A camera-drone brand needs a 2.5-inch FPV cinewhoop quadcopter: a small craft with guarded propellers, flown by video link, for people who film weddings, houses and sport close to their subjects. It sells ready to fly through web shops, where rival prices stand side by side and buyers expect to replace a broken part themselves. It flies indoors, and outdoors in dry weather. It will be bumped into walls and set down badly.

The brand already buys these items, and they must fit:
- a 14.8 V, 650 mAh pack, 58 × 29 × 22 mm, with an XT30 plug (15 A lasting, 30 A in bursts)
- a 20 mm wide camera with M2 threads in both sides
- a 9 W, 5.8 GHz video unit, 32.5 × 30.5 × 14.5 mm, with M1.6 threads in its sides
- an 18 × 18 mm GPS module and a 2.4 GHz control receiver

Motors with four M2 threads on a 9 mm circle, and flight boards with M2 holes on a 25.5 mm square, must also fit as spares.

The maker is a contract manufacturer of small electromechanical goods. It has machining, sheet-metal, plastics, rubber, casting, printing, finishing and board-assembly capacity in house or nearby, and the usual catalogue suppliers.

| Need | Target or limit |
|---|---|
| Yearly volume | 20,000 |
| Propeller | 63 mm, ringed all round at tip height |
| Size, ready to fly | 190 wide, 175 long, 60 mm high at most |
| Take-off mass | 300 g at most |
| Thrust in bursts | 3 times take-off weight or more |
| Hover time | 4 minutes or more |
| Camera tilt | by hand, level to at least 25° up |
| Sideways bump on the guard | 25 N, about 10 g |
| Landing on the tail | 20 N upward |
| Battery fastening, pulled by hand | 60 N on one side |
| Cost of mechanical parts, without motors and electronics | 15 dollars a set at most |

**Design reasoning**

**Lift first**

At the 300 g limit the craft weighs 2.94 N, so each rotor hovers at 0.74 N and must reach 2.2 N in bursts. I take a 1404 outrunner of 4,600 rpm/V, driving a three-blade 63 mm propeller directly. Its maker measures 340 g of thrust, or 3.3 N, at 42,300 rpm; for loads I round that up to 3.4 N. The ideal power for that is 3.4^1.5 / √(2 × 1.225 × 0.00312) = 72 W. At 65% efficiency it is 110 W, and over 4,430 rad/s that needs 0.025 N m. The motor gives 12 A × 9.55/4600 = 0.025 N m, for a second only. Hover needs 0.025 × 0.74/3.4 = 0.0054 N m against 0.016 lasting, which is comfortable.

The battery plug is tighter than the motors. Four motors can draw 48 A, and the plug allows 30 A in bursts. The controller therefore reads a current shunt and holds the throttle back. Thrust goes roughly with current to the power 2/3, so 13.3 N falls to 13.3 × (30/48)^(2/3) = 9.7 N, still 3.3 times the weight limit.

**Where the discs go**

With the motors on top of the plate, the discs would turn at the height of the pack. The inner blade tips stand 46.3 − 31.5 = 14.8 mm from the centreline and the pack's side at 14.5, which leaves no room for a ring. Moving the rotors out until the rings clear the pack makes the craft 2 × (14.5 + 76.4) = 182 mm wide, with longer arms and a heavier guard. I hang the motors under the plate instead. The pack then lies above the discs, and thrust presses each motor against the plate rather than pulling on its screws.

Each ring is 66.6 mm at the throat and 76.4 mm outside, which leaves 1.8 mm at the blade tips. The fore-and-aft rotor pitch is 76.3 mm, so neighbouring rings merge. Four separate rings would each need their own wall and screws. One moulded guard does it all: rings, bumper, feet, and the walls of an 18 mm high electronics bay. It is polycarbonate, which bends before it cracks, and 20,000 a year pays for the mould. Under the 25 N bump I treat a ring as a hoop: 0.318 × 25 × 35.4 = 281 N mm on a section modulus of about 14 mm³, so 20 N/mm² against about 60.

The room between the rings is a diamond. I turn the 39 mm flight board 45° in it, so that each edge faces one arm and each motor's leads end at their own speed controller. A full square would reach x 27.6, past the side walls' inner faces at 27, so its corners are cut. The board hangs on silicone grommets, which keep rotor vibration from its gyro.

**The plate and its arms**

The plate is 2 mm sheet. Each arm tapers from 12 to 8.6 mm, with about 30 mm free. Full thrust gives 3.4 × 30 = 102 N mm at the root, where 11.4 × 2²/6 = 7.6 mm³ resists it: 13 N/mm². Stiffness matters more, and the tip rises about 0.1 mm, so the tip gap holds.

Carbon laminate would save about 10 g. The mass limit can spare that and the cost aim can't, so I choose 7075-T6 aluminium, routed and anodised black. The flight board's screws are countersunk flush, because the pack lies over two of them.

**The nose**

Laid flat, the video unit is 30.5 mm wide and would overhang the inlets, whose throats are 26 mm apart. On edge it is 14.5 mm, and its cage is 19.5 mm wide there. The plate is notched so that the unit can pass down through it.

The cage holds the video unit and the camera. A plastic one would wrap a 9 W heat source in an insulator, so it is aluminium. Milling it from solid wastes most of the block and takes several set-ups, so the cost aim decides for die casting in A380. That asks for draft everywhere, a slide for each side, and stock on the four seats for the video unit, which are milled to 14.6 mm.

The camera sits between two silicone dampers pressed into the cage's cheeks. One screw a side is the pivot. A second runs in a curved slot whose ends stop the tilt at 0 and 30°. The screws' washers squeeze each damper by 0.5 mm, and that friction holds the setting without a knob or detent.

Aluminium would shield the two 5.8 GHz antennas, so they stand out in slotted tubes on soft TPU fairings, which give way in a tumble. The tubes lean apart by about 50°, so that both antennas don't lose the link in one attitude.

**Pack and tail**

A pack under the belly would be landed on, so it goes on top, on a rubber pad. Its centre is 14.5 mm behind the rotor centre: 72 × 14.5 = 1,040 g mm against about 1,440 from the video unit and camera, with the tail parts making up much of the rest.

A bought hook-and-loop strap wraps two die-cast rails. A 60 N pull spread over 15 mm of a 36 mm span gives 428 N mm; on 4.2 mm³ that is about 100 N/mm², against 160 at yield for A380. The plate between the rails sees at most 60 × 18.1 = 1,086 N mm on about 14 mm³ beside its openings, or 78 N/mm² against about 500.

The XT30 socket stands upright on a small tail board with its fuse, capacitor and current shunt. Without the fuse, a short would draw about 16.8 V / 0.05 Ω = 336 A, if pack, plug and leads have the 50 mΩ that I estimate. The fuse is rated at 40 A: at the usual three quarters of that it carries the 30 A bursts, and such a short is eight times its rating. It lies under the board, between the socket's plus pin and the plus lead, and the capacitor stands 2 mm off the centreline to make room. Behind it, a two-part polycarbonate pod keeps the GPS and receiver behind the metal plate. The control antenna clips underneath.

A warning alone would leave a low pack to the pilot, and an empty one drops the craft. The controller therefore also starts a slow descent once 520 mAh, or 80%, are used; the pilot can still steer, but not climb. The 130 mAh left are worth 0.13 × 60 / 6 = 1.3 minutes of hover. For a pack that wasn't full at the start, low voltage does the same; I begin the tests at 13.2 V, held for 3 seconds so that a burst doesn't set it off.

**Wiring, assembly, repair**

Three leads from each motor are taped under its arm and enter the bay through notches in its wall. They pass 2.4 mm above the motor's bell. Two 16 AWG leads and a ten-core plugged harness join the boards. The camera's coaxial lead has a slack loop, so that it can tilt.

The two 16 AWG leads are soldered into both boards on the bench. I wire the rest on the bare plate, lying on its back, with the motors' solder joints open. The guard then comes over it. The nose and the pod are finished on the bench and screwed on, their plugs are joined through the open belly, and a moulded truss closes it. Propellers go on after the motor test. Eight brass inserts in the guard take the screws of plate, nose and pod, so that these don't wear out plastic threads; the belly cover's six screws still cut their own. A propeller is two screws. A motor is worse: its leads are soldered, so the guard should come off first.

**Check against the brief**

- Volume: moulds and dies for the shaped parts suit it; the assembly time, with twelve motor leads to solder, is still to be worked out.
- Ringed propeller: met. The tips turn between about 9.5 and 11.4 mm above ground, and the ring spans 6.5 to 13.2. Fingers can still reach in from above and below; this stays open until the brand says whether it wants grilles.
- Size: met, at 169 × 158 × 54 mm over the pack's lead loop.
- Supplied items and spare patterns: met in nominal size and hole pattern. The video unit has only 0.1 mm of play in its seats, so its tolerance must be had from its supplier. A spare board's corners must stay within 16.75 + 5.5 = 22 mm of its centre, where that unit begins.
- Mass: met. My budget is 245 g, but with the metal plate I expect about 258, still to be weighed. It must not be sold as under 250 g.
- Burst thrust: 3.3 times the limit weight by calculation; to be tested.
- Hover: 0.65 Ah × 80% / 6 A = 5.2 minutes; to be tested.
- Tilt: met, 0 to 30°.
- Side bump: the ring has margin in strength, but whether it stays off the blades, 1.8 mm away, must be worked out; the whole guard is to be tested.
- Tail landing: to be tested, because the load lies behind the pod's screws and twists its ears, whose stress must first be calculated. The control antenna and its clips hang below the pod's floor, so whatever strikes the pod from below hits them first; the pod needs a foot that reaches below them.
- Battery fastening: the rails and the plate hold by calculation; the strap's hook closure is to be tested.
- Cost: not costed; the maker must quote the set against the 15 dollars. The cast cage and rails and the aluminium plate serve it.
- Repair by the buyer: missed for motors, flight board and tail board, which need soldering. Their leads need plugs, unless the brand accepts that; it must be asked.
- Indoors and dry weather: no seals needed. The video unit's cooling while the craft stands still isn't shown and needs a heat sum.

Weak spots remain. I estimate the arms' first mode near 250 Hz, and the rotors turn at about 300 Hz in hover, so they cross it on every take-off; the arms' stress there must be found, and a damping layer bonded to them if it is too high. A slightly thicker plate would only move the mode to hover speed. The cage will shift the video antennas' tuning somewhat, which must be measured and corrected. Two things are to be tested before release: that the fuse safely breaks a full pack's short, and at what voltage the descent should start.

design.py (build123d, millimetres) builds the pieces and their assembly, and ends with product, the parts list, where each made piece names the folder of its shop programs. Part 1 of 2:

FILE: design.py
"""2.5-inch guarded FPV quadcopter: four pusher rotors in a one-piece guard, nose toward -y."""

import functools
from math import asin, atan2, cos, degrees, hypot, pi, radians, sin, sqrt, tan

from build123d import *


# Rotors
WHEELBASE, ARM_ANGLE = 120, 39.5
ROTOR_X, ROTOR_Y = WHEELBASE / 2 * cos(radians(ARM_ANGLE)), WHEELBASE / 2 * sin(radians(ARM_ANGLE))
ROTORS = {"front left": (1, -1), "front right": (-1, -1), "rear right": (-1, 1), "rear left": (1, 1)}
SIDES = (1, -1)
DRAFT = 1

# Fasteners
M2, M2_CLEAR, M2_PILOT, M16, M16_CLEAR = 2, 2.2, 1.7, 1.6, 1.8
BUTTON_D, BUTTON_H, NUT_H, LOCK_COLLAR_H = 3.5, 1.2, 1.6, 0.6
INSERT_KNURL_D, INSERT_D, INSERT_L, INSERT_HOLE = 3, 2.65, 4, 5  # heat-set: the seat is 0.35 under the knurl, and 1 deeper
WASHER_D, WASHER_T = 4, 0.3
SUNK_D, SUNK_H, SUNK_M2_D = 3.2, 0.8, 4.5

# Main plate
PLATE_T, PLATE_TOP = 2, 26
PLATE_Z = PLATE_TOP - PLATE_T
MOTOR_PCD, MOTOR_RELIEF, LOBE_R = 9, 4.8, 2.5  # 1404 motor base: four M2 on a 9 mm circle
ARM_TIP_W, ARM_ROOT_W, ARM_L = 8.6, 12, 36
STACK_PITCH, STACK_Y = 25.5, 5.5  # 25.5 x 25.5 M2 flight board pattern, turned 45 degrees
STACK_R = STACK_PITCH / sqrt(2)
NOTCH_X, NOTCH_Y, TAIL_X, TAIL_END = 9.9, -15.9, 12.8, 54.6
HATCHES, HEXAGON_FILLET = ((STACK_Y, 10), (37, 3.5)), 1.6  # y and radius
TIE_SLOTS, TIE_SLOT_L, TIE_SLOT_W = ((17, -15.2), (14.6, -10.2)), 5.2, 1.8
SIDE_POST, FRONT_POST, TAIL_BOSS, REAR_POST, CAGE_FOOT = (25.4, 0), (12.5, -50.5), (10, 49.5), (14.2, 60), (12.3, -22)
PEG, PEG_D, PEG_H = (12.9, 27), 2.1, 1.7  # two pegs of the guard locate the plate

# Guard
RING_R, THROAT_R, INLET_R, CHANNEL_ARC, CHANNEL_CELLS, CHANNEL_RIB = 38.2, 33.3, 3, 254, 9, 1.1
RING_Z, BAND_Z, RING_TOP, GUARD_WALL, RIM_FILLET = 6.5, 9, 13.2, 1.4, 1
WAIST_R, WAIST_BAR, BUMPER_Y, BUMPER_ANGLE, BUMPER_BAR, REAR_BAR_Y, REAR_BAR = 18, 3.6, -81.5, 15.5, 2.6, 64.5, 3
BAY_H, BAY_R, BAY_X, BAY_ANGLE, TAIL_FLARE = 18, 33.5, 28.4, 31.7, 9
BAY_Z = PLATE_Z - BAY_H
POST_R, FRONT_POST_TOP, TAIL_BOSS_TOP, REAR_POST_TOP = 2.6, 16.3, 21, 19.5
TAIL_BOSS_R, REAR_POST_W, REAR_POST_BEVEL = 3, 5.6, 1.4
POSTS = ((SIDE_POST, PLATE_Z), (FRONT_POST, FRONT_POST_TOP), (TAIL_BOSS, TAIL_BOSS_TOP), (REAR_POST, REAR_POST_TOP))
WIRE_NOTCHES, WIRE_NOTCH_H = ((-19.5, -13), (16.5, 24.5)), 2
KEEL_X, KEEL_T = 14.7, 1.5
FRONT_KEEL = [(-52.5, 12.6), (-77, 12.6), (-77, 9), (-72.5, 5.3), (-62.6, 5.3), (-60.5, 0), (-57.5, 0), (-54, 4), (-53.4, 6.5), (-52.5, 7)]
REAR_KEEL = [(53.4, 12), (63, 12), (63, 6), (60.5, 0), (57.5, 0), (54, 4), (53.4, 6.5)]

# Nose cage
ROOF_TOP, ROOF_T, CAGE_REAR, CAGE_WALL = 39.8, 2.3, -17, 1.7
CAGE_IN, CAGE_OUT, CHEEK_IN, CHEEK_OUT = 7.95, 9.75, 10.95, 13.7
BROW, NOSE_TIP, CHIN = (-53, ROOF_TOP), (-74, 30.8), (-78.5, 18.8)
CROWN, TEMPLE, JAW = (9.5, -58.3, 37.5), (13.4, -63.1, 32), (13.4, -56.7, 28)  # corners of the bevels over a cheek
CAGE_BELLY = [CHIN, (-76.2, 15.8), (-70.6, 13.6), (-52.5, 13.6), (-52, 7.2), (-43.3, 7.2)]
CAGE_WINDOW = [(-43.3, 7.2), (-43.3, 11.8), (-48, 12.3), (-47.7, 21), (-44, 28.5), (-37, 31.5), (-28, 22)]
CAGE_BACK = [(CAGE_REAR, ROOF_TOP), (CAGE_REAR - 0.6, CAGE_WINDOW[-1][1])]
CAGE_PANEL = [(-50, 32.4), (-27, 32.4), (-27, 19.5), (-50, 19.5)]
ROOF_WINDOWS, ROOF_WINDOW_W, ROOF_WINDOW_R = ((-41.2, -22.8), (-49.7, -46.1)), 14.4, 1.2
ROOF_WINDOW_DRAFT = 6.5  # the windows narrow downward, so that the casting leaves the die
FORK = [(4.7, -58), (8.3, -64.8), (12, -73), (12, -90)]
EAR_T, FOOT_T, FAIRING_SCREW = 2, 4, (11.1, -29.5)

# Camera, dampers and video unit
PIVOT, TILT, TILT_MAX = (-62.3, 20.3), 15, 30
CAMERA_W, CAMERA_H = 20, 19.5  # 20 mm camera standard, M2 in both sides
DAMPER_AT, DAMPER_D, DAMPER_FLANGE_D, DAMPER_KEY_ANGLE = (-63.7, 21.4), 10.5, 14, 62
DAMPER_OUT, SLOT_R, SLOT_ANGLE = 14.2, 4.2, 96
DAMPER_GRIP, DAMPER_SQUEEZE = 0.25, 0.5  # over its seat's diameter, and under the screws' washers
SPARE_HOLES = ((-67.4, 21.3), (-65.6, 19))
VIDEO_L, VIDEO_H, VIDEO_T, VIDEO_PITCH = 32.5, 30.5, 14.5, 25.5  # video unit on edge, M1.6 on 25.5 x 25.5
VIDEO_SEAT_X, VIDEO_GAP, VIDEO_BAY, PAD_STOCK = 9.4, 0.25, VIDEO_T + 0.1, 0.25
VIDEO_PADS = ((-50, -42.8, CAGE_BELLY[-1][1]), (-22.3, -17.9, 32))  # from y, to y, and the lower end; milled to VIDEO_BAY
COAX_SOCKET, COAX_PLUG_D, COAX_RECESS = (-44.5, 22), 2, 1.2  # U.FL, one on each side of the video unit
VIDEO_AT = (-33, ROOF_TOP - ROOF_T - VIDEO_GAP - VIDEO_H / 2)
VIDEO_SCREWS = [(VIDEO_AT[0] + s * VIDEO_PITCH / 2, VIDEO_AT[1] + s * VIDEO_PITCH / 2) for s in SIDES]

# Fairings with antenna tubes
FAIRING_WALL, FAIRING_IN, FAIRING_OUT, FAIRING_TOP, FAIRING_BLEND = 1.1, 9.6, 17, 37.3, 1.5
TUBE_AT, TUBE_LEAN, TUBE_HEADING, TUBE_L, TUBE_R, TUBE_BORE = (15.3, -29.5, 34.5), 43, 50.5, 18.5, 3.5, 4.6
TUBE_SLOT_AT, TUBE_SLOT_L, TUBE_SLOT_W = 9, 9.2, 4.8
ANTENNA_D, ANTENNA_CAP_L, ANTENNA_SEAT, ANTENNA_RING = 3, 14, 2.8, 2.6
ANTENNA_L, ANTENNA_SLEEVE_D = 24.5, 2.4  # a half-wave dipole for 5.8 GHz; its sleeve lies inside the fairing

# Battery, pad, rails and strap
PAD_T, BATTERY_L, BATTERY_W, BATTERY_H, BATTERY_Y = 1.5, 58, 29, 22, 14.5  # a stock pack of four 650 mAh cells
BATTERY_Z = PLATE_TOP + PAD_T
BATTERY_TOP, BATTERY_END = BATTERY_Z + BATTERY_H, BATTERY_Y + BATTERY_L / 2
BALANCE_AT, BALANCE_W, BALANCE_L, BALANCE_T, BALANCE_PITCH = (-6, 28), 13.2, 7.5, 4.1, 2.5  # JST XH, five ways
RAIL_X, RAIL_Y, RAIL_PITCH, RAIL_W, RAIL_POST_D, RAIL_POST_H, RAIL_GAP, RAIL_H = 18.1, 11.5, 36, 3, 4.2, 4, 2, 5
STRAP_W, STRAP_T, STRAP_HEM, STITCH_W = 15, 1, 1, 0.4

# Tail
XT30_W, XT30_T, XT30_PIN, XT30_PITCH, XT30_TOP, PLUG_H = 10.2, 5.2, 2, 5, 34, 8  # XT30 standard
XT30_Y = TAIL_BOSS[1]
TAIL_BOARD_T = 1
TAIL_BOARD_TOP = TAIL_BOSS_TOP + TAIL_BOARD_T
POD_W, POD_L, POD_Y, POD_WALL, POD_Z, POD_SHOULDER, POD_TOP, POD_BEVEL = 22, 21.6, 65.7, 1.2, 13.3, 25.5, 31.5, 15
POD_EAR_T = 1.5
POD_SEAM = REAR_POST_TOP + POD_EAR_T
POD_CORNER, POD_PEG_D, POD_PEG_H, POD_MOUTH_Z = 3.2, 1.6, 1.2, 17
TONGUE_X, CAPACITOR_AT, CAPACITOR_D, CAPACITOR_H = 6.5, (2, 43.4), 8, 11.5
FUSE_AT, FUSE_W, FUSE_L, FUSE_H = (-4.8, 43.55), 3.1, 10.1, 3.1  # between the socket's plus pin and the plus lead
GPS_H, RECEIVER_W, RECEIVER_L, RECEIVER_Y, FOAM_T = 4.8, 12, 10, 64, 0.3
DIPOLE_L, DIPOLE_D, DIPOLE_HUB, DIPOLE_Y, COAX_HOLE = 46, 2.4, 6, 72.4, 3.7  # the control link's antenna, under the pod
CLIP_X, CLIP_W, CLIP_T, CLIP_BARB, CLIP_FILLET = 5.2, 3, 1, 0.18, 0.4
COLLAR_H, COLLAR_WALL = 2, 1  # stands the antenna off the pod's floor, so that the clips' jaws are long enough to spring
DIPOLE_TOP = POD_Z - COLLAR_H
TAIL_LEAD, TAIL_LINK, POD_SOCKET, SPACER_D = (8.2, 39.6), (0, 31.1), (0, 36.4), 3.6

# Flight board, in its own frame
BOARD_W, BOARD_T, BOARD_CORNER, BOARD_HOLE, BOARD_GAP, GROMMET_H = 39, 1.6, 8.4, 3, 3, 5
BOARD_Z, BOARD_FILLET = PLATE_Z - BOARD_GAP - BOARD_T, 1
PHASE_PITCH, PHASE_AT, PLUS_PAD = 4.2, 18, (9.2, 17.3)
BOARD_EDGES = {"rear right": 0, "front right": 90, "front left": 180, "rear left": 270}  # each motor's pads, turned from +y
MINUS_PAD, LEAD_HOLE = PLUS_PAD[::-1], 2.5
USB_AT, USB_TAB, VIDEO_SOCKET, LINK_SOCKET = (-22.8, -3), (26.1, 5.2), (0, -8.5), (0, 8.5)
LINK_WIRES = ("GND", "+5V", "CURRENT", "RADIO_TX", "RADIO_RX", "TUNE_TX", "TUNE_RX", "GPS_TX", "GPS_RX", "TUNE_RESET")
POD_WIRES = ("+5V", "GND", "RADIO_TX", "RADIO_RX", "+5V", "GND", "GPS_TX", "GPS_RX")
VIDEO_WIRES = ("VIDEO_POWER", "GND", "VIDEO_TX", "VIDEO_RX", "GND", None)
COVER_T = 1.3

# Cables
PHASE_D, PACK_LEAD_D, POWER_LEAD_D, RIBBON_T, COAX_D = 1.1, 2.2, 2.5, 0.7, 1.1
SOCKET_T, SOCKET_H, SOCKET_DEPTH, SOCKET_SHIFT, MATED_H = 2.9, 4.25, 3, -0.45, 6.3  # JST SH, top entry, 1 mm pitch
SOCKET_WALL, PLUG_GRIP = 0.4, 0.02
PHASE_LAY, PACK_LOOP, HARNESS_Z = PHASE_D + 0.1, 6.6, 8
TAPE_AT, TAPE_L, TAPE_W, TAPE_T = 13, 8, 9, 0.2
LEAD_WAYS = {-1: (33, 15, -16), 1: (18, 25, 25)}  # front and rear: the straight run along the arm, and the point that the leads fan out from

# Motor and propeller
MOTOR_TAB = 7
MOTOR_D, MOTOR_H, MOTOR_BASE_T, STATOR_D, STATOR_H, STATOR_Z, TEETH, POLES = 17.9, 12.2, 2.2, 14, 4, -8.2, 12, 14
SHAFT_D, SHAFT_TIP_D, BEARING_D, BEARING_W, BEARING_TUBE_D, YOKE_T = 2, 1.5, 5, 2.5, 6.2, 0.65
PROP_D, HUB_D, HUB_H, PROP_PCD, BLADES = 63, 9.4, 5, 5, 3  # 1.5 mm shaft, two M2 on a 5 mm circle
BLADE = [(3.4, 4.6, 2.8, 1.4), (9, 6, 3.4, 1), (16, 8.4, 3.5, 0.75), (24, 10, 3, 0.6), (32, 6.6, 1.5, 0.45)]  # radius, width, rise, thickness
BLADE_TOP, BLADE_NOSE, BLADE_TAIL, CAMBER = 4.6, 0.3, 0.15, 0.05


def both(half):
    """A closed outline from its +x half."""
    return [*half, *[(-x, y) for x, y in reversed(half) if x]]


def pair(spot):
    return [(s * spot[0], spot[1]) for s in SIDES]


def nearest(shapes, spots):
    """For each spot, the vertex that lies closest to it."""
    return [min(shapes, key=lambda v: hypot(v.X - x, v.Y - y)) for x, y in spots]


def outline(points, radius=0):
    with BuildSketch(mode=Mode.PRIVATE) as sketch:
        area = sum(a[0] * b[1] - a[1] * b[0] for a, b in zip(points, [*points[1:], points[0]]))
        Polygon(*(points if area > 0 else points[::-1]), align=None)
        if radius:
            fillet(sketch.vertices(), radius)
    return sketch.sketch


def across(points, x0, x1, radius=0):
    """A side profile (y, z), run from x0 to x1."""
    return Solid.extrude(Plane.YZ.offset(x0) * outline(points, radius).face(), (x1 - x0, 0, 0))


def tapered(sketch, z0, z1, angle=DRAFT):
    """A plan at z0, drawn up or down to z1 and narrowing on the way."""
    face = (Plane.XY.offset(z0) * sketch).face()
    body = Solid.extrude(face, (0, 0, z1 - z0))
    walls = [f for f in body.faces() if abs(f.normal_at().Z) < 0.5]
    return body.draft(walls, Plane((0, 0, z0), z_dir=(0, 0, z1 - z0)), angle)


def turned(points):
    """A profile (r, z), revolved about Z."""
    return Solid.revolve(Plane.XZ * outline(points).face(), 360, Axis.Z)


ROTOR_SPOTS = [(sx * ROTOR_X, sy * ROTOR_Y) for sx, sy in ROTORS.values()]
STACK_SPOTS = [(STACK_R, STACK_Y), (0, STACK_Y + STACK_R), (-STACK_R, STACK_Y), (0, STACK_Y - STACK_R)]
RAIL_SPOTS = [(sx * RAIL_X, RAIL_Y + sy * RAIL_PITCH / 2) for sx in SIDES for sy in SIDES]
ARMS = [Location((x, y, 0), degrees(atan2(y, x))) for x, y in ROTOR_SPOTS]  # at each rotor, x pointing outward
MOTOR_BOLTS = [(arm * bolt).position for arm in ARMS for bolt in PolarLocations(MOTOR_PCD / 2, 4, 45)]
UP = (Align.CENTER, Align.CENTER, Align.MIN)
DOWN = (Align.CENTER, Align.CENTER, Align.MAX)
ABOVE, BELOW, FORE, AFT = (0, 0, 1), (0, 0, -1), (0, -1, 0), (0, 1, 0)


# ---------------------------------------------------------------- guard

def bay_plan(inset, front, rear):
    """The electronics bay: along the four ducts, and straight out to the side posts."""
    r, a, flare = BAY_R + inset, radians(BAY_ANGLE), radians(TAIL_FLARE)
    duct = lambda turn, sy: (ROTOR_X - r * cos(turn), sy * (ROTOR_Y - r * sin(turn)))
    start = asin((ROTOR_Y + front) / r)
    post_y = duct(a, 1)[1] - (BAY_X - inset - duct(a, 1)[0]) / tan(a)
    end = (duct(-flare, 1)[0] + (rear - duct(-flare, 1)[1]) * tan(flare), rear)
    with BuildSketch(mode=Mode.PRIVATE) as plan:
        with BuildLine():
            ThreePointArc(duct(start, -1), duct((start + a) / 2, -1), duct(a, -1))
            Polyline(duct(a, -1), (BAY_X - inset, -post_y), (BAY_X - inset, post_y), duct(a, 1))
            ThreePointArc(duct(a, 1), duct(a / 2, 1), duct(-flare, 1))
            Line(duct(-flare, 1), end)
            mirror(about=Plane.YZ)
            Line(*pair(duct(start, -1)))
            Line(*pair(end))
        make_face()
    return plan.sketch


def wall_crest():
    """The top of the bay walls seen from the side, with a notch for each motor's leads."""
    low, notch = PLATE_Z - WIRE_NOTCH_H, []
    for y0, y1 in WIRE_NOTCHES:
        notch += [(y0 - 0.3, PLATE_Z), (y0, low), (y1, low), (y1 + 0.3, PLATE_Z)]
    return [(-55, FRONT_POST_TOP), (-47.5, FRONT_POST_TOP), (-41, 19.5), (-30, 20), (-26, PLATE_Z), *notch,
            (TAIL_END + 1, PLATE_Z), (TAIL_END + 2.2, REAR_POST_TOP), (66, REAR_POST_TOP)]


def band_plan():
    """Rings, waists, bumper and rear bar, with the windows between them."""
    waist_x = ROTOR_X + sqrt((RING_R + WAIST_R) ** 2 - ROTOR_Y ** 2)
    waist_end = (ROTOR_X + (waist_x - ROTOR_X) * RING_R / (RING_R + WAIST_R), ROTOR_Y * WAIST_R / (RING_R + WAIST_R))
    slope = tan(radians(BUMPER_ANGLE))
    bumper = lambda inset: [(0, BUMPER_Y + inset), (ROTOR_X, BUMPER_Y + inset + slope * ROTOR_X)]
    with BuildSketch(mode=Mode.PRIVATE) as rings:
        for x, y in ROTOR_SPOTS:
            with Locations(Location((x, y), -90 if y > 0 else 90)):
                Circle(RING_R)
        Rectangle(2 * ROTOR_X + 13, 2 * ROTOR_Y)
    with BuildSketch(mode=Mode.PRIVATE) as plan:
        add(outline(both([*bumper(0), (ROTOR_X, REAR_BAR_Y), (0, REAR_BAR_Y)][:-1])))
        add(rings.sketch)
        Rectangle(2 * waist_end[0], 2 * waist_end[1] + 8)
        with Locations(pair((waist_x, 0))):
            Circle(WAIST_R, mode=Mode.SUBTRACT)
        fillet(nearest(plan.vertices(), pair((29, -73))), 18)
        fillet(nearest(plan.vertices(), pair((19, REAR_BAR_Y))), 10)
        fillet(nearest(plan.vertices(), [(0, BUMPER_Y)]), 8)
        with BuildSketch(mode=Mode.PRIVATE) as windows:
            Rectangle(2 * waist_end[0], 2 * waist_end[1] + 8)
            Rectangle(2 * BAY_X - 1, 2 * ROTOR_Y, mode=Mode.SUBTRACT)
            add(outline(both([*bumper(BUMPER_BAR), (ROTOR_X, -ROTOR_Y)])))
            with Locations(pair((waist_x, 0))):
                Circle(WAIST_R + WAIST_BAR, mode=Mode.SUBTRACT)
            with Locations(ROTOR_SPOTS):
                Circle(RING_R, mode=Mode.SUBTRACT)
            fillet(nearest(windows.vertices(), pair((ROTOR_X - 2, 0))), 1)
            fillet([v for v in windows.vertices() if abs(v.X) > ROTOR_X or BAY_X - 1 < abs(v.X) < BAY_X or v.Y < -60 and abs(v.X) > 1], 0.6)
            fillet(nearest(windows.vertices(), [(0, BUMPER_Y)]), 5)
        add(windows.sketch, mode=Mode.SUBTRACT)
    return plan.sketch


def ring_channel(x, y):
    """The groove under the free part of a ring, which keeps its walls even, with ribs that tie the two walls"""
    inner, outer, top = THROAT_R + GUARD_WALL, RING_R - 1.25, RING_TOP - GUARD_WALL
    with BuildPart(mode=Mode.PRIVATE) as channel:
        with BuildSketch(Plane.XZ):
            with BuildLine():
                Polyline((inner + 0.15, top - 1.3), (inner, RING_Z - 1), (outer + 0.15, RING_Z - 1), (outer, top - 0.4), (outer - 0.4, top))
                RadiusArc((outer - 0.4, top), (inner + 0.15, top - 1.3), -1.7)
            make_face()
        revolve(axis=Axis.Z, revolution_arc=CHANNEL_ARC)
        cell = CHANNEL_ARC / CHANNEL_CELLS
        with PolarLocations((inner + outer) / 2, CHANNEL_CELLS - 1, cell, CHANNEL_ARC - cell):
            add(tapered(outline(both([(3, -CHANNEL_RIB / 2), (3, CHANNEL_RIB / 2)])), top + 0.5, RING_Z - 1.5, DRAFT / 2), mode=Mode.SUBTRACT)
    return Location((x, y, 0), degrees(atan2(y * 0.25, x)) - CHANNEL_ARC / 2) * channel.part


def keel(profile, x):
    """A rib with a landing foot, drafted both ways from the parting."""
    with BuildSketch(mode=Mode.PRIVATE) as strip:
        with Locations((x, 0)):
            Rectangle(KEEL_T, 180)
    blade = tapered(strip.sketch, BAND_Z, RING_TOP) + tapered(strip.sketch, BAND_Z, -1)
    return blade & across(profile, x - 2, x + 2)


def bevelled(half_x, half_y):
    """The plan of a rear post, and of the ears that lie on the two."""
    c = REAR_POST_BEVEL
    return outline(both([(half_x - c, -half_y), (half_x, c - half_y), (half_x, half_y - c), (half_x - c, half_y)]), 0.6)


@functools.cache
def make_guard():
    """Smoke PC, parted at the lower edge of the rim band."""
    front, rear, lean = FRONT_POST[1], REAR_BAR_Y - REAR_BAR, tan(radians(DRAFT))
    with BuildPart() as guard:
        add(tapered(band_plan(), BAND_Z, RING_TOP))
        fillet(guard.faces().sort_by(Axis.Z)[-1].outer_wire().edges(), RIM_FILLET)
        fillet([e for w in guard.faces().sort_by(Axis.Z)[-1].inner_wires() for e in w.edges()], RIM_FILLET / 2)
        with BuildPart(mode=Mode.PRIVATE) as duct:
            with BuildSketch(Plane.XZ):
                with BuildLine():
                    throat, lip = (THROAT_R + 0.03, RING_TOP - INLET_R + 0.1), (THROAT_R + INLET_R - 0.2, RING_TOP + 0.05)
                    Polyline(lip, (0, lip[1]), (0, RING_Z - 1), (THROAT_R + 0.1, RING_Z - 1), (THROAT_R, BAND_Z), throat)
                    RadiusArc(throat, lip, INLET_R)
                make_face()
            revolve(axis=Axis.Z)
        with Locations(ROTOR_SPOTS):
            with Locations((0, 0, RING_Z)):
                Cylinder(THROAT_R + 2, BAND_Z - RING_Z, align=UP)
            add(duct.part, mode=Mode.SUBTRACT)
        add([ring_channel(x, y) for x, y in ROTOR_SPOTS], mode=Mode.SUBTRACT)
        # bay walls, leaning in so that the core forms their whole inside
        with BuildPart():
            add(tapered(bay_plan(0, front, REAR_POST[1]), BAND_Z, PLATE_Z + 1))
            add(tapered(bay_plan(0, front, REAR_POST[1] - 7), BAND_Z, BAY_Z))
            add(across([*wall_crest(), (66, 30), (-55, 30)], -40, 40), mode=Mode.SUBTRACT)
        add(tapered(bay_plan(GUARD_WALL, front - 0.5, rear), BAY_Z - 0.5, PLATE_Z + 1), mode=Mode.SUBTRACT)
        for spot, r, top in ((SIDE_POST, POST_R + 0.1, PLATE_Z), (TAIL_BOSS, TAIL_BOSS_R, TAIL_BOSS_TOP), (PEG, PEG_D / 2 + 0.2, PLATE_Z)):  # inside the bay
            with Locations([(x, y, BAY_Z) for x, y in pair(spot)]):
                Cone(r - lean * (top - BAY_Z), r, top - BAY_Z, align=UP)
        with Locations([(x, y, PLATE_Z) for x, y in pair(PEG)]):
            add(turned([(0, 0), (PEG_D / 2, 0), (PEG_D / 2 - 0.02, PEG_H - 0.4), (PEG_D / 2 - 0.4, PEG_H), (0, PEG_H)]))
        with Locations([(s * (TAIL_BOSS[0] + TAIL_BOSS_R - 0.4), TAIL_BOSS[1], 0) for s in SIDES]):  # ties each tail boss to its wall
            add(tapered(outline([(-0.9, -1.6), (0.9, -1.6), (0.9, 1.6), (-0.9, 1.6)]), TAIL_BOSS_TOP, BAY_Z))
        with Locations(pair(FRONT_POST)):
            add(turned([(0, BAY_Z), (POST_R - 0.06, BAY_Z), (POST_R, BAND_Z), (POST_R - 0.6 * lean * (FRONT_POST_TOP - BAND_Z), FRONT_POST_TOP), (0, FRONT_POST_TOP)]))
        with Locations(pair(REAR_POST)):
            for end in (RING_Z, REAR_POST_TOP):
                add(tapered(bevelled(REAR_POST_W / 2, REAR_POST_W / 2), BAND_Z, end))
        for s in SIDES:
            add(keel(FRONT_KEEL, s * KEEL_X))
            add(keel(REAR_KEEL, s * KEEL_X))  # rear feet
        # insert seats above, and pilots for the belly cover's screws below
        for spot, top in POSTS:
            with Locations([(x, y, top) for x, y in pair(spot)]):
                add(turned([(0, 0), (INSERT_KNURL_D / 2, 0), (INSERT_D / 2 + 0.02, -0.3), (INSERT_D / 2 - 0.03, -INSERT_HOLE), (0, -INSERT_HOLE)]), mode=Mode.SUBTRACT)
                if spot is REAR_POST:
                    Cone(M2_PILOT / 2, M2_CLEAR / 2, top - BAND_Z, align=DOWN, mode=Mode.SUBTRACT)
                else:
                    Cone(M2_PILOT / 2, M2_PILOT / 2 - 0.6 * lean * (top - BAY_Z), top - BAY_Z, align=DOWN, mode=Mode.SUBTRACT)
    return guard.part


# ---------------------------------------------------------------- plate, pad, rails, belly cover

def plate_plan():
    body = [(NOTCH_X, NOTCH_Y), (NOTCH_X, -25.5), (15.5, -25.5), (21, -23), (25.2, -15), (25.2, -7.6), (BAY_X, -3.4), (BAY_X, 3.4), (25.2, 7.6), (25.2, 15),
            (21.2, 24), (21.2, 31), (19, 32.6), (TAIL_X, 33.6), (TAIL_X, TAIL_END - 1.6), (TAIL_X - 1.6, TAIL_END)]
    with BuildSketch(mode=Mode.PRIVATE) as arm:
        add(outline([(-ARM_L, -ARM_ROOT_W / 2), (0, -ARM_TIP_W / 2), (MOTOR_PCD / 2 + 0.4, -2.5), (MOTOR_PCD / 2 + 0.4, 2.5), (0, ARM_TIP_W / 2), (-ARM_L, ARM_ROOT_W / 2)]))
        Rectangle(MOTOR_PCD + 0.8, MOTOR_PCD + 0.8)
        with PolarLocations(-MOTOR_PCD / 2, 4, 45):
            Circle(LOBE_R)
    with BuildSketch(mode=Mode.PRIVATE) as plan:
        add(outline(both(body)))
        with Locations(ARMS):
            add(arm.sketch)
        on_pad = lambda v: min(hypot(v.X - x, v.Y - y) for x, y in ROTOR_SPOTS) < MOTOR_PCD
        fillet([v for v in plan.vertices() if on_pad(v)], 2)
        armpits = nearest(plan.vertices(), [*pair((25.2, -13.2)), *pair((25.2, 13.2))])
        fillet([v for v in plan.vertices() if not on_pad(v) and v not in armpits], 1.6)
        fillet(nearest(plan.vertices(), [*pair((25.2, -13.2)), *pair((25.2, 13.2))]), 5)
    return plan.sketch


PLATE_HOLES = [*STACK_SPOTS, *RAIL_SPOTS, *pair(SIDE_POST), *pair(TAIL_BOSS), *pair(CAGE_FOOT), *pair(PEG), *[(p.X, p.Y) for p in MOTOR_BOLTS]]


@functools.cache
def make_main_plate():
    """Routed from 2 mm sheet. An arm gives 0.1 mm under a rotor's full thrust, and rings at about 250 Hz."""
    with BuildPart() as plate:
        with BuildSketch():
            add(plate_plan())
            with Locations(ROTOR_SPOTS):
                Circle(MOTOR_RELIEF / 2, mode=Mode.SUBTRACT)
            with Locations(PLATE_HOLES):
                Circle(M2_CLEAR / 2, mode=Mode.SUBTRACT)
            for y, r in HATCHES:
                with Locations((0, y)):
                    add(outline(hexagon_corners(r), HEXAGON_FILLET), mode=Mode.SUBTRACT)
            for s in SIDES:
                with Locations([(s * x, y) for x, y in TIE_SLOTS]):
                    SlotOverall(TIE_SLOT_L, TIE_SLOT_W, rotation=-s * 30, mode=Mode.SUBTRACT)
            with Locations((0, XT30_Y)):
                RectangleRounded(XT30_W + 0.6, XT30_T + 0.6, 1, mode=Mode.SUBTRACT)
        extrude(amount=PLATE_T)
        with Locations([(x, y, PLATE_T) for x, y in STACK_SPOTS]):  # heads flush under the pack
            CounterSinkHole(M2_CLEAR / 2, SUNK_M2_D / 2, PLATE_T, 90)
    return plate.part


def hexagon_corners(r):
    return [(r * sin(k * pi / 3), r * cos(k * pi / 3)) for k in range(6)]


PAD_EDGE = [(8, -9.3), (12.6, -4), (12.6, 16), (7, 25), (7, 44.2)]
PAD_FILLET, PAD_KEY_HOLE = 1.5, 4.6


@functools.cache
def make_battery_pad():
    """Self-adhesive rubber, die cut."""
    with BuildPart() as pad:
        with BuildSketch():
            add(outline(both(PAD_EDGE), PAD_FILLET))
            for y, r in HATCHES:
                with Locations((0, y)):
                    add(outline(hexagon_corners(r), HEXAGON_FILLET), mode=Mode.SUBTRACT)
            with Locations(STACK_SPOTS[1]):  # lets a key reach the board's rear screw
                Circle(PAD_KEY_HOLE / 2, mode=Mode.SUBTRACT)
        extrude(amount=PAD_T)
    return pad.part


RAIL_ARCH = [(-RAIL_PITCH / 2, 0), (-16, 0), (-14, 1.3), (-10, RAIL_GAP), (10, RAIL_GAP), (14, 1.3), (16, 0), (RAIL_PITCH / 2, 0)]
RAIL_FILLET = 0.6


@functools.cache
def make_strap_rail(drilled=True):
    """A die-cast bridge that the strap wraps round, tapped M2 at both ends."""
    end = RAIL_PITCH / 2
    with BuildPart(mode=Mode.PRIVATE) as post:
        Cone(RAIL_POST_D / 2 + 0.07, RAIL_POST_D / 2 - 0.07, RAIL_POST_H, align=UP, rotation=(0, 0, 30))
        fillet(post.edges().group_by(Axis.Z)[-1], RAIL_FILLET)
    with BuildPart() as rail:
        add(across([*RAIL_ARCH, (end, RAIL_POST_H), (13.5, RAIL_POST_H), (10, RAIL_H), (-10, RAIL_H), (-13.5, RAIL_POST_H), (-end, RAIL_POST_H)], -2, 2))
        add(tapered(outline([(-RAIL_W / 2 - 0.1, -end - 1), (RAIL_W / 2 + 0.1, -end - 1), (RAIL_W / 2 + 0.1, end + 1), (-RAIL_W / 2 - 0.1, end + 1)]), 0, RAIL_H + 1, 2), mode=Mode.INTERSECT)
        fillet([e for e in rail.edges() if abs(e.center().X) > 1 and e.bounding_box().min.Z > RAIL_POST_H - 0.1], RAIL_FILLET)
        with Locations((0, end), (0, -end)):
            add(post.part)
        if drilled:
            with Locations((0, end), (0, -end)):
                Cylinder(M2 / 2, RAIL_POST_H, align=UP, mode=Mode.SUBTRACT)
    return rail.part


STACK = Location((0, STACK_Y, BOARD_Z), 45)
COVER_SCREWS = [*pair(SIDE_POST), *pair(FRONT_POST), *pair(TAIL_BOSS)]


@functools.cache
def make_belly_cover():
    """A truss that closes the bay and ties the front posts together."""
    usb = STACK * Location(USB_AT)
    with BuildPart() as cover:
        with BuildSketch(mode=Mode.PRIVATE) as plan:
            add(bay_plan(0.3, FRONT_POST[1], TAIL_BOSS[1] + 2.8))
            with Locations((0, FRONT_POST[1])):
                SlotCenterToCenter(2 * FRONT_POST[0], 2 * POST_R - 0.4)
            with BuildSketch(mode=Mode.SUBTRACT):
                add(outline(both([(9.6, -48.2), (9.6, -32), (11, -24.5)]), 1.5))
                add(outline([(-8.5, -19), (8.5, -19), (0, -12)], 0.8))
                add(outline([(12.5, -18), (18, -9), (3, -10.5)], 0.8))
                for s in SIDES:
                    add(outline([(s * 3, -7), (s * 10.5, -6), (s * 20, 1), (s * 20, 7.5), (s * 3, 9.5)], 1))
                    add(outline([(s * 1.3, 13), (s * 18, 11), (s * 11.5, 22), (s * 1.3, 27)], 1))
                    add(outline([(s * 1.3, 30), (s * 9.6, 26), (s * 8.6, 44), (s * 1.3, 44)], 1))
                with Locations(Location((usb.position.X, usb.position.Y), 135)):
                    RectangleRounded(13.5, 8, 2.5)  # passes a USB-C plug
            with Locations(COVER_SCREWS):
                Circle(M2_CLEAR / 2, mode=Mode.SUBTRACT)
        extrude(Plane.XY.offset(-COVER_T) * plan.sketch, amount=COVER_T)
        add(tapered(outline(both([(9.4, FRONT_POST[1] - 1.6), (9.4, FRONT_POST[1] - 0.2)])), 0, 1))
    return cover.part


# ---------------------------------------------------------------- nose cage

def facet(a, b, c, inset=0):
    """The plane through three corners, its normal pointing up and out."""
    normal = (Vector(b) - Vector(a)).cross(Vector(c) - Vector(a)).normalized()
    normal *= 1 if normal.Z > 0 else -1
    return Plane(Vector(a) - normal * inset, z_dir=normal)


def cage_facets(inset=0):
    """The two bevels over each cheek."""
    planes = []
    for s in SIDES:
        crown, temple, jaw = ((s * x, y, z) for x, y, z in (CROWN, TEMPLE, JAW))
        planes += [facet(crown, temple, (temple[0], NOSE_TIP[0], NOSE_TIP[1] - 0.4), inset), facet(crown, temple, jaw, inset)]
    return planes


def beyond(plane, x0, x1):
    """What lies outside a bevel, between x0 and x1 on its own side of the nose."""
    side = 1 if plane.origin.X > 0 else -1
    return plane * Solid.make_box(80, 80, 30, Plane((-40, -40, 0))) & across([(-90, 0), (-30, 0), (-30, 50), (-90, 50)], side * x0, side * x1)


def video_pad(side, y0, y1, low):
    """A seat for the video unit with its machining stock, from the ceiling down to a lead-in."""
    top = ROOF_TOP - ROOF_T + 0.5
    face, root = VIDEO_BAY / 2 - PAD_STOCK - (top - low) * tan(radians(DRAFT)), CAGE_OUT - 0.3
    with BuildPart(mode=Mode.PRIVATE) as pad:
        add(tapered(outline([(side * face, y0), (side * root, y0), (side * root, y1), (side * face, y1)]), top, low - 0.1))
        with BuildSketch(Plane.XZ):
            add(outline([(side * (VIDEO_BAY / 2 + 1), low - 0.4), (0, low - 0.4), (0, low + 0.6 + VIDEO_BAY / 2)]))
        extrude(amount=60, mode=Mode.SUBTRACT)
    return pad.part


@functools.cache
def cage_room():
    """The tunnel for the video unit and the camera as cast, open below, at both ends and in the fork."""
    spread = (FRONT_POST_TOP - 4) * tan(radians(DRAFT))
    plan = both([(CHEEK_IN + spread, -86), (CHEEK_IN + spread, -55.2), (CAGE_IN + spread, -51.6), (CAGE_IN + spread, CAGE_REAR + 4)])
    ceiling, fall = ROOF_TOP - ROOF_T, (BROW[1] - NOSE_TIP[1]) / (BROW[0] - NOSE_TIP[0])
    with BuildPart(mode=Mode.PRIVATE) as room:
        add(across([(0, 0), (0, ceiling), (BROW[0] - 1, ceiling), (-90, ceiling - fall * (90 + BROW[0] - 1)), (-90, 0)], -20, 20))
        for plane in cage_facets(CAGE_WALL)[::2]:
            split(bisect_by=plane, keep=Keep.BOTTOM)
        for plane in cage_facets(CAGE_WALL - 0.3)[1::2]:
            add(beyond(plane, CAGE_IN + 0.3, 20), mode=Mode.SUBTRACT)
        with BuildSketch():
            add(outline(both(FORK), 1))
        extrude(amount=ROOF_TOP + 1)
        add(tapered(outline(plan), 4, ROOF_TOP + 2), mode=Mode.INTERSECT)
        for s in SIDES:
            for y0, y1, low in VIDEO_PADS:
                add(video_pad(s, y0, y1, low), mode=Mode.SUBTRACT)
    return room.part


def damper_plan(oversize=0):
    """The damper's body and key, seen from the side."""
    with BuildSketch(mode=Mode.PRIVATE) as plan:
        with Locations(Location(DAMPER_AT, DAMPER_KEY_ANGLE)):
            Circle((DAMPER_D + oversize) / 2)
            with Locations((DAMPER_D / 2 - 0.3, 0)):
                RectangleRounded(2.6, 1.8, 0.6)
    return plan.sketch


def ear(spot, side, r, z0, z1):
    """A round-ended lug that stands out from the cage's wall."""
    with BuildSketch(mode=Mode.PRIVATE) as plan:
        with BuildLine():
            root, (x, y) = side * (CAGE_OUT - 1.2), (side * spot[0], spot[1])
            Polyline((x, y - r), (root, y - r), (root, y + r), (x, y + r))
            ThreePointArc((x, y + r), (x + side * r, y), (x, y - r))
        make_face()
    return tapered(plan.sketch, z0, z1, 2)


CAGE_EARS = [(FRONT_POST, 2.4, FRONT_POST_TOP, FRONT_POST_TOP + EAR_T), (CAGE_FOOT, 2.1, PLATE_TOP, PLATE_TOP + FOOT_T), (FAIRING_SCREW, 1.8, 32.4, FAIRING_TOP - FAIRING_WALL)]


@functools.cache
def make_nose_cage(machined=True):
    """Die-cast A380, with a slide on each side. Its walls lean in by the draft"""
    drawn = lambda half: tapered(outline(both(half)), FRONT_POST_TOP, ROOF_TOP + 1) + tapered(outline(both(half)), FRONT_POST_TOP, 5)
    with BuildPart() as cage:
        add(drawn([(CHEEK_OUT, -84), (CHEEK_OUT, -56.5), (CAGE_OUT - 1.6, -49.5)]))
        for plane in cage_facets()[1::2]:
            split(bisect_by=plane, keep=Keep.BOTTOM)
        add(drawn([(CAGE_OUT, -70), (CAGE_OUT, CAGE_REAR + 2)]))
        for plane in cage_facets()[::2]:
            split(bisect_by=plane, keep=Keep.BOTTOM)
        with BuildSketch(Plane.YZ) as side:
            add(outline([*CAGE_BACK[::-1], BROW, NOSE_TIP, *CAGE_BELLY, *CAGE_WINDOW[1:]]))
            fillet(nearest(side.vertices(), [BROW]), 20)
            fillet(nearest(side.vertices(), CAGE_WINDOW[3:6]), 3)
        extrude(amount=20, both=True, mode=Mode.INTERSECT)
        for s in SIDES:
            # roof edge chamfer, the bevel that clears the camera's view, and the sunken side panel
            with BuildSketch(Plane.XZ.offset(10)):
                add(outline([(s * 8.3, ROOF_TOP + 0.1), (s * 10.3, ROOF_TOP + 0.1), (s * 10.3, ROOF_TOP - 1.9)]))
            extrude(amount=48, mode=Mode.SUBTRACT)
            bevel = facet((s * 12, *NOSE_TIP), (s * 12.3, *CHIN), (s * 10.7, NOSE_TIP[0] + 1.3, NOSE_TIP[1]))
            add(beyond(bevel, CHEEK_IN - 0.6, 20), mode=Mode.SUBTRACT)
            add(across(CAGE_PANEL, s * (CAGE_OUT - 0.7), s * (CAGE_OUT + 0.1)), mode=Mode.SUBTRACT)
            for spot, r, z0, z1 in CAGE_EARS:
                add(ear(spot, s, r, z0, z1))
        add(cage_room(), mode=Mode.SUBTRACT)
        for y0, y1 in ROOF_WINDOWS:
            with BuildSketch(mode=Mode.PRIVATE) as window:
                with Locations((0, (y0 + y1) / 2)):
                    RectangleRounded(ROOF_WINDOW_W, y1 - y0, ROOF_WINDOW_R)
            add(tapered(window.sketch, ROOF_TOP, ROOF_TOP - ROOF_T, ROOF_WINDOW_DRAFT), mode=Mode.SUBTRACT)
        for s in SIDES:
            seat = Solid.extrude(Plane.YZ.offset(s * (CHEEK_IN - 0.5)) * damper_plan().face(), (s * 5, 0, 0))
            add(seat.draft([f for f in seat.faces() if abs(f.normal_at().X) < 0.5], Plane((s * CHEEK_IN, 0, 0), z_dir=(s, 0, 0)), -DRAFT), mode=Mode.SUBTRACT)
        if machined:
            with Locations([(0, (y0 + y1) / 2, ROOF_TOP - ROOF_T) for y0, y1, _ in VIDEO_PADS]):
                Box(VIDEO_BAY, 8, ROOF_TOP, align=DOWN, mode=Mode.SUBTRACT)
            for (spot, _, z0, z1), d in zip(CAGE_EARS, (M2_CLEAR, M2, M16)):
                with Locations([(x, y, z0) for x, y in pair(spot)]):
                    Cylinder(d / 2, z1 - z0, align=UP, mode=Mode.SUBTRACT)
            for place in VIDEO_SCREW_PLACES:
                add(place * turned([(0, 1), (SUNK_D / 2, 1), (SUNK_D / 2, 0), (M16_CLEAR / 2, -(SUNK_D - M16_CLEAR) / 2), (M16_CLEAR / 2, -2.2), (0, -2.2)]), mode=Mode.SUBTRACT)
    return cage.part


VIDEO_SCREW_PLACES = [Location((s * VIDEO_SEAT_X, y, z), (0, s * 90, 0)) for s in SIDES for y, z in VIDEO_SCREWS]


def slot_spot(tilt):
    """Where the camera's second screw stands at that tilt."""
    a = radians(SLOT_ANGLE + TILT - tilt)
    return PIVOT[0] + SLOT_R * cos(a), PIVOT[1] + SLOT_R * sin(a)


def damper(side):
    """Silicone: a flange inside the cheek, a keyed body through it, a pivot hole and the tilt slot."""
    with BuildPart() as part:
        with BuildSketch(Plane.YZ.offset(CAMERA_W / 2)):
            with Locations(DAMPER_AT):
                Circle(DAMPER_FLANGE_D / 2)
        extrude(amount=0.85)
        with BuildSketch(Plane.YZ.offset(CAMERA_W / 2)):
            add(damper_plan(DAMPER_GRIP))
        extrude(amount=DAMPER_OUT - CAMERA_W / 2)
        with BuildSketch(Plane.YZ):
            with Locations(PIVOT):
                Circle(M2 / 2 + 0.05)
            with Locations(SPARE_HOLES):
                Circle(M2_CLEAR / 2 - 0.2)
            SlotArc(Edge.make_three_point_arc(*[slot_spot(t) for t in (0, TILT, TILT_MAX)]), M2)
        extrude(amount=DAMPER_OUT, mode=Mode.SUBTRACT)
        if side < 0:
            mirror(about=Plane.YZ, mode=Mode.REPLACE)
    return part.part


def make_left_damper():
    return damper(1)


def make_right_damper():
    return damper(-1)


# ---------------------------------------------------------------- fairings

def tube_plane(side):
    """Z along the antenna tube, X through its slot."""
    lean, heading = radians(TUBE_LEAN), radians(TUBE_HEADING)
    return Plane((side * TUBE_AT[0], *TUBE_AT[1:]), x_dir=(side * cos(lean) * cos(heading), cos(lean) * sin(heading), -sin(lean)),
                 z_dir=(side * sin(lean) * cos(heading), sin(lean) * sin(heading), cos(lean)))


def fairing_hull(inset):
    """The scoop beside the cage, run out past its open sides."""
    views = [(Plane.XZ, [(0, FAIRING_TOP), (13.4, FAIRING_TOP), (FAIRING_OUT, 32.7), (FAIRING_OUT, 10), (0, 10)]),
             (Plane.XY, [(0, -60), (FAIRING_OUT, -60), (FAIRING_OUT, -28), (15.2, -17.5), (0, -17.5)]),
             (Plane.YZ, [(-60, 10), (-60, FAIRING_TOP + 2), (-27, FAIRING_TOP + 2), (-16, 32), (-16, 10)])]
    with BuildPart(mode=Mode.PRIVATE) as hull:
        for k, (plane, points) in enumerate(views):
            with BuildSketch(plane):
                add(outline(points))
                if inset:
                    offset(amount=-inset, kind=Kind.INTERSECTION)
            extrude(amount=70, both=True, mode=Mode.INTERSECT if k else Mode.ADD)
    return hull.part


def tube_slot():
    with BuildPart(mode=Mode.PRIVATE) as slot:
        with BuildSketch(Plane.YZ):
            with Locations((0, TUBE_SLOT_AT)):
                Ellipse(TUBE_SLOT_W / 2, TUBE_SLOT_L / 2)
        extrude(amount=TUBE_R + 1, both=True)
    return slot.part


TUBE_ROOM = [(0, -6), (TUBE_BORE / 2 + 0.1, -6), (TUBE_BORE / 2 - 0.1, 13.5), (ANTENNA_RING / 2, 14.7), (ANTENNA_RING / 2, 15.2),
             (ANTENNA_SEAT / 2, 15.5), (ANTENNA_SEAT / 2, TUBE_L - 1.3), (0, TUBE_L - 1.3)]

def fairing(side, pierced=True):
    """An air scoop with a slotted tube that guards one video antenna; drawn along the tube."""
    tube = tube_plane(1)
    with BuildPart() as part:
        add(fairing_hull(0))
        fillet([e for e in part.edges() if e.center().X > FAIRING_OUT - 4 and e.center().Z > 11 and -59 < e.center().Y < -18], FAIRING_BLEND)
        add(tube * turned([(0, -6), (TUBE_R + 0.1, -6), (TUBE_R - 0.15, 14.5), (2.6, 16.8), (1.4, TUBE_L), (0, TUBE_L)]))
        add(fairing_hull(FAIRING_WALL), mode=Mode.SUBTRACT)
        add(tube * turned(TUBE_ROOM), mode=Mode.SUBTRACT)
        add(across([(-40.5, 60), (-40.5, 32.7), (-46, 24.3), (-33.5, 24.3), (-31, PLATE_TOP + 0.2), (0, PLATE_TOP + 0.2), (0, 60)], FAIRING_IN, 40), mode=Mode.INTERSECT)
        if pierced:
            add(tube * tube_slot(), mode=Mode.SUBTRACT)
            with Locations((*FAIRING_SCREW, FAIRING_TOP)):
                Cylinder(M16_CLEAR / 2, FAIRING_WALL, align=DOWN, mode=Mode.SUBTRACT)
        if side < 0:
            mirror(about=Plane.YZ, mode=Mode.REPLACE)
    return part.part


def make_left_fairing():
    return fairing(1)


def make_right_fairing():
    return fairing(-1)


# ---------------------------------------------------------------- tail pod

def pod_plan(inset=0):
    with BuildSketch(mode=Mode.PRIVATE) as plan:
        with Locations((0, POD_Y)):
            RectangleRounded(POD_W - 2 * inset, POD_L - 2 * inset, POD_CORNER - inset)
    return plan.sketch


def pod_ears(z):
    with BuildPart(mode=Mode.PRIVATE) as ears:
        with BuildSketch(Plane.XY.offset(z)):
            with Locations((0, REAR_POST[1])):
                add(bevelled(REAR_POST[0] + REAR_POST_W / 2 - 0.1, REAR_POST_W / 2 - 0.05))
            with Locations(pair(REAR_POST)):
                Circle(M2_CLEAR / 2, mode=Mode.SUBTRACT)
        extrude(amount=POD_EAR_T)
    return ears.part


def pod_cap_body(inset):
    shoulder = POD_SHOULDER - inset * tan(radians(POD_BEVEL / 2))
    lean = (shoulder - POD_SEAM) * tan(radians(DRAFT))
    with BuildPart(mode=Mode.PRIVATE) as body:
        add(tapered(pod_plan(inset), POD_SEAM, shoulder))
        add(tapered(pod_plan(inset + lean), shoulder, POD_TOP - inset, POD_BEVEL))
        fillet(body.edges().group_by(Axis.Z)[-1], 0.3 if inset else 0.9)
    return body.part


@functools.cache
def make_pod_cap():
    """Covers the GPS module, which hangs from its roof."""
    with BuildPart() as cap:
        add(pod_cap_body(0))
        add(pod_ears(POD_SEAM))
        add(pod_cap_body(POD_WALL), mode=Mode.SUBTRACT)
        with Locations((0, POD_Y - POD_L / 2, POD_SEAM)):  # passes the tail board
            Box(2 * TONGUE_X + 0.6, 5, TAIL_BOARD_TOP + 0.3 - POD_SEAM, align=UP, mode=Mode.SUBTRACT)
    return cap.part


POD_PEG_REACH = (POD_CORNER - POD_WALL - POD_PEG_D / 2 - 0.08) / sqrt(2)
POD_PEGS = [(sx * (POD_W / 2 - POD_CORNER + POD_PEG_REACH), POD_Y + sy * (POD_L / 2 - POD_CORNER + POD_PEG_REACH)) for sx in SIDES for sy in SIDES]


def pod_mouth():
    """Passes the tuning module and the pod's harness"""
    front = POD_Y - POD_L / 2
    return tapered(outline(both([(TONGUE_X + 0.3, front - 1), (TONGUE_X + 0.3, front + POD_WALL + 1)])), POD_SEAM, POD_MOUTH_Z)


def clip_arm(side):
    """One jaw of a clip for the control antenna, with a barb and its lead-in."""
    r, root, lean = DIPOLE_D / 2, COLLAR_H + 0.5, tan(radians(DRAFT))
    seat, tip = -r - 0.2, -r - 1.7
    jaw = [(r - lean * (root - seat), root), (r, seat), (r - CLIP_BARB, -r - 0.65), (r - CLIP_BARB, -r - 0.9), (r + 0.2, tip), (r + CLIP_T, tip), (r + CLIP_T + lean * (root - tip), root)]
    sides = tapered(outline(both([(CLIP_W / 2, DIPOLE_Y - DIPOLE_D - 1), (CLIP_W / 2, DIPOLE_Y + DIPOLE_D + 1)])), DIPOLE_TOP + root, DIPOLE_TOP + tip)
    return across([(DIPOLE_Y + side * y, DIPOLE_TOP + z) for y, z in jaw], -CLIP_W, CLIP_W) & sides


@functools.cache
def make_pod_base():
    """A cup for the radio receiver. It slides in under the tail board's tongue until two lugs meet the rear posts; four pegs locate the cap."""
    floor, stop = POD_Z + POD_WALL, REAR_POST[1] + REAR_POST_W / 2 - 0.12
    with BuildPart() as base:
        add(tapered(pod_plan(), POD_SEAM, POD_Z))
        fillet(base.edges().group_by(Axis.Z)[0], 1.5)
        add(pod_ears(REAR_POST_TOP))
        add(tapered(outline(both([(REAR_POST[0] + 1, stop), (REAR_POST[0] + 1, stop + POD_WALL)])), POD_SEAM, REAR_POST_TOP - 2))
        with BuildPart(mode=Mode.SUBTRACT) as room:
            add(tapered(pod_plan(POD_WALL), POD_SEAM, floor))
            fillet(room.edges().group_by(Axis.Z)[0], 0.5)
        add(pod_mouth(), mode=Mode.SUBTRACT)
        with Locations([(x, y, POD_SEAM) for x, y in POD_PEGS]):
            r = POD_PEG_D / 2
            add(turned([(0, floor - POD_SEAM - 0.1), (r + 0.42, floor - POD_SEAM - 0.1), (r + 0.3, 0), (r, 0), (r - 0.02, POD_PEG_H - 0.3), (r - 0.3, POD_PEG_H), (0, POD_PEG_H)]))
        with Locations(pair((CLIP_X, 0))):
            add([clip_arm(s) for s in SIDES])
        fillet([e for e in base.edges().filter_by(Axis.X) if abs(e.center().Z - POD_Z) < 0.01 and abs(e.center().Y - DIPOLE_Y) < DIPOLE_D / 2], CLIP_FILLET)
        with Locations((0, DIPOLE_Y, DIPOLE_TOP)):
            bore, rim, lean = COAX_HOLE / 2, COAX_HOLE / 2 + COLLAR_WALL, (floor - DIPOLE_TOP) * tan(radians(DRAFT))
            Cone(rim, rim + lean, floor - DIPOLE_TOP, align=UP)
            Cone(bore, bore + lean, floor - DIPOLE_TOP, align=UP, mode=Mode.SUBTRACT)
    return base.part


# ---------------------------------------------------------------- boards

def flight_board_edge():
    """A square with cut corners, eased along the rear walls, and a tab for the USB socket, set aside from the rail's screw."""
    half, flat, tab = BOARD_W / 2, BOARD_W / 2 - BOARD_CORNER, USB_TAB[0]
    left, right = (USB_AT[1] + s * USB_TAB[1] for s in SIDES)
    eased = [(flat, half), (3.6 - flat, half), (-1.2 - flat, half - 1.2), (-half, flat)]
    return [*eased, (-half, left), (-tab, left), (-tab, right), (-half, right), (-half, -flat), (-flat, -half), *[(y, x) for x, y in reversed(eased)]]


BOARD_HOLES = [(sx * STACK_PITCH / 2, sy * STACK_PITCH / 2) for sx in SIDES for sy in SIDES]
TAIL_BOARD_EDGE = both([(9.5, 28.4), (10.6, 29.5), (10.6, 45), (11.9, 47.3), (12.5, 52.3), (TONGUE_X, 54.3), (TONGUE_X, 73), (TONGUE_X - 1, 74)])
TAIL = Pos(0, 0, TAIL_BOSS_TOP)
SOCKETS = {"video": STACK * Location(VIDEO_SOCKET), "link": STACK * Location(LINK_SOCKET, 180), "tail link": TAIL * Location(TAIL_LINK), "pod": TAIL * Location(POD_SOCKET)}


def make_flight_board():
    with BuildPart() as board:
        with BuildSketch():
            add(outline(flight_board_edge(), BOARD_FILLET))
            with Locations(BOARD_HOLES):
                Circle(BOARD_HOLE / 2, mode=Mode.SUBTRACT)
            with Locations(PLUS_PAD, MINUS_PAD):
                Circle(LEAD_HOLE / 2, mode=Mode.SUBTRACT)
        extrude(amount=BOARD_T)
    return board.part


def make_tail_board():
    with BuildPart() as board:
        with BuildSketch():
            add(outline(TAIL_BOARD_EDGE, BOARD_FILLET))
            with Locations(pair(TAIL_BOSS)):
                Circle(M2_CLEAR / 2, mode=Mode.SUBTRACT)
            with Locations(pair(TAIL_LEAD)):
                Circle(LEAD_HOLE / 2, mode=Mode.SUBTRACT)
        extrude(amount=TAIL_BOARD_T)
    return board.part


# ---------------------------------------------------------------- bought: 1404 motor, hanging from z = 0

BELL_RIM, BELL_ROOF = -3.7, -9.9
BEARING_ZS = (-1.4 - BEARING_W, BELL_ROOF + 0.3)


def make_motor_base():
    with BuildPart() as base:
        with BuildSketch():
            Circle(4.4)
            with PolarLocations(MOTOR_PCD / 2, 4, 45):
                Circle(2)
            with Locations((2 - MOTOR_TAB, 0)):
                Rectangle(4, 4)
        extrude(amount=-MOTOR_BASE_T)
        Cylinder(BEARING_TUBE_D / 2, -BEARING_ZS[1], align=DOWN)
        add(turned([(0, 0), (BEARING_D / 2, 0), (BEARING_D / 2, BEARING_ZS[0]), (2, BEARING_ZS[0]), (2, BEARING_ZS[1] + BEARING_W),
                    (BEARING_D / 2, BEARING_ZS[1] + BEARING_W), (BEARING_D / 2, BELL_ROOF), (0, BELL_ROOF)]), mode=Mode.SUBTRACT)
        with PolarLocations(MOTOR_PCD / 2, 4, 45):
            Cylinder(M2 / 2, MOTOR_BASE_T, align=DOWN, mode=Mode.SUBTRACT)
    return base.part


@functools.cache
def make_motor_stator():
    with BuildPart() as stator:
        with BuildSketch(Plane.XY.offset(STATOR_Z)):
            Circle(STATOR_D / 2)
            Circle(STATOR_D / 2 - 0.5, mode=Mode.SUBTRACT)
            with PolarLocations(STATOR_D / 2, TEETH, 180 / TEETH):
                Rectangle(2, 0.8, mode=Mode.SUBTRACT)
            with PolarLocations(5.1, TEETH):
                Rectangle(3.2, 0.9)
            Circle(3.8)
            Circle(BEARING_TUBE_D / 2, mode=Mode.SUBTRACT)
        extrude(amount=STATOR_H)
    return stator.part


def make_motor_winding():
    with BuildPart(mode=Mode.PRIVATE) as coil:
        for r, width, head in ((4, 1.9, 0.8), (6.3, 3, 1.3)):
            with BuildSketch(Plane.YZ.offset(r)):
                with Locations((0, STATOR_Z + STATOR_H / 2)):
                    RectangleRounded(width, STATOR_H + 2 * head, 0.45 * width)
        loft()
        with Locations((5, 0, STATOR_Z)):
            Box(4, 0.9, STATOR_H, align=UP, mode=Mode.SUBTRACT)
    with BuildPart() as winding:
        with PolarLocations(0, TEETH):
            add(coil.part)
        add(turned([(3.6, STATOR_Z + STATOR_H + 0.1), (4.3, STATOR_Z + STATOR_H + 0.1), (4.3, STATOR_Z + STATOR_H + 0.6), (3.6, STATOR_Z + STATOR_H + 0.6)]))
    return winding.part


def make_motor_bearing():
    with BuildPart() as bearing:
        Cylinder(BEARING_D / 2, BEARING_W, align=UP)
        Cylinder(SHAFT_D / 2, BEARING_W, align=UP, mode=Mode.SUBTRACT)
        for z in (0, BEARING_W - 0.15):
            add(turned([(1.4, z), (2.1, z), (2.1, z + 0.15), (1.4, z + 0.15)]), mode=Mode.SUBTRACT)
    return bearing.part


def make_motor_bell():
    r = MOTOR_D / 2
    with BuildPart() as bell:
        add(turned([(r, BELL_RIM), (r, BELL_ROOF + 0.3), (r - 1.3, BELL_ROOF - 1), (4.6, BELL_ROOF - 1.2), (4, -MOTOR_H), (SHAFT_D / 2, -MOTOR_H),
                    (SHAFT_D / 2, BEARING_ZS[1]), (1.35, BEARING_ZS[1]), (1.35, BELL_ROOF), (r - 1.4, BELL_ROOF), (r - YOKE_T, BELL_ROOF + 0.8), (r - YOKE_T, BELL_RIM)]))
        with BuildSketch(Plane.XY.offset(BELL_ROOF)):
            with PolarLocations(6.1, 6):
                SlotOverall(4.2, 2.2, rotation=90)
        extrude(amount=-2, mode=Mode.SUBTRACT)
        with PolarLocations(PROP_PCD / 2, 2, 90):
            with Locations((0, 0, BELL_ROOF)):
                Cylinder(M2 / 2, MOTOR_H + BELL_ROOF, align=DOWN, mode=Mode.SUBTRACT)
    return bell.part


def make_motor_magnets():
    r = MOTOR_D / 2 - YOKE_T
    with BuildPart() as magnets:
        with BuildSketch(Plane.XY.offset(STATOR_Z - 0.2)):
            Circle(r)
            Circle(STATOR_D / 2 + 0.2, mode=Mode.SUBTRACT)
            with PolarLocations(r - 1.1, POLES):
                Rectangle(1.6, 0.6, mode=Mode.SUBTRACT)
        extrude(amount=STATOR_H + 0.4)
    return magnets.part


def make_motor_shaft():
    """With its washer and clip."""
    seat, r = BEARING_ZS[0] + BEARING_W, SHAFT_D / 2
    with BuildPart() as shaft:
        add(turned([(0, -0.2), (r, -0.2), (r, seat + 0.7), (1.9, seat + 0.7), (1.9, seat + 0.3), (1.35, seat + 0.3), (1.35, seat), (r, seat), (r, -MOTOR_H),
                    (SHAFT_TIP_D / 2, -MOTOR_H), (SHAFT_TIP_D / 2, -16.4), (SHAFT_TIP_D / 2 - 0.2, -16.6), (0, -16.6)]))
    return shaft.part
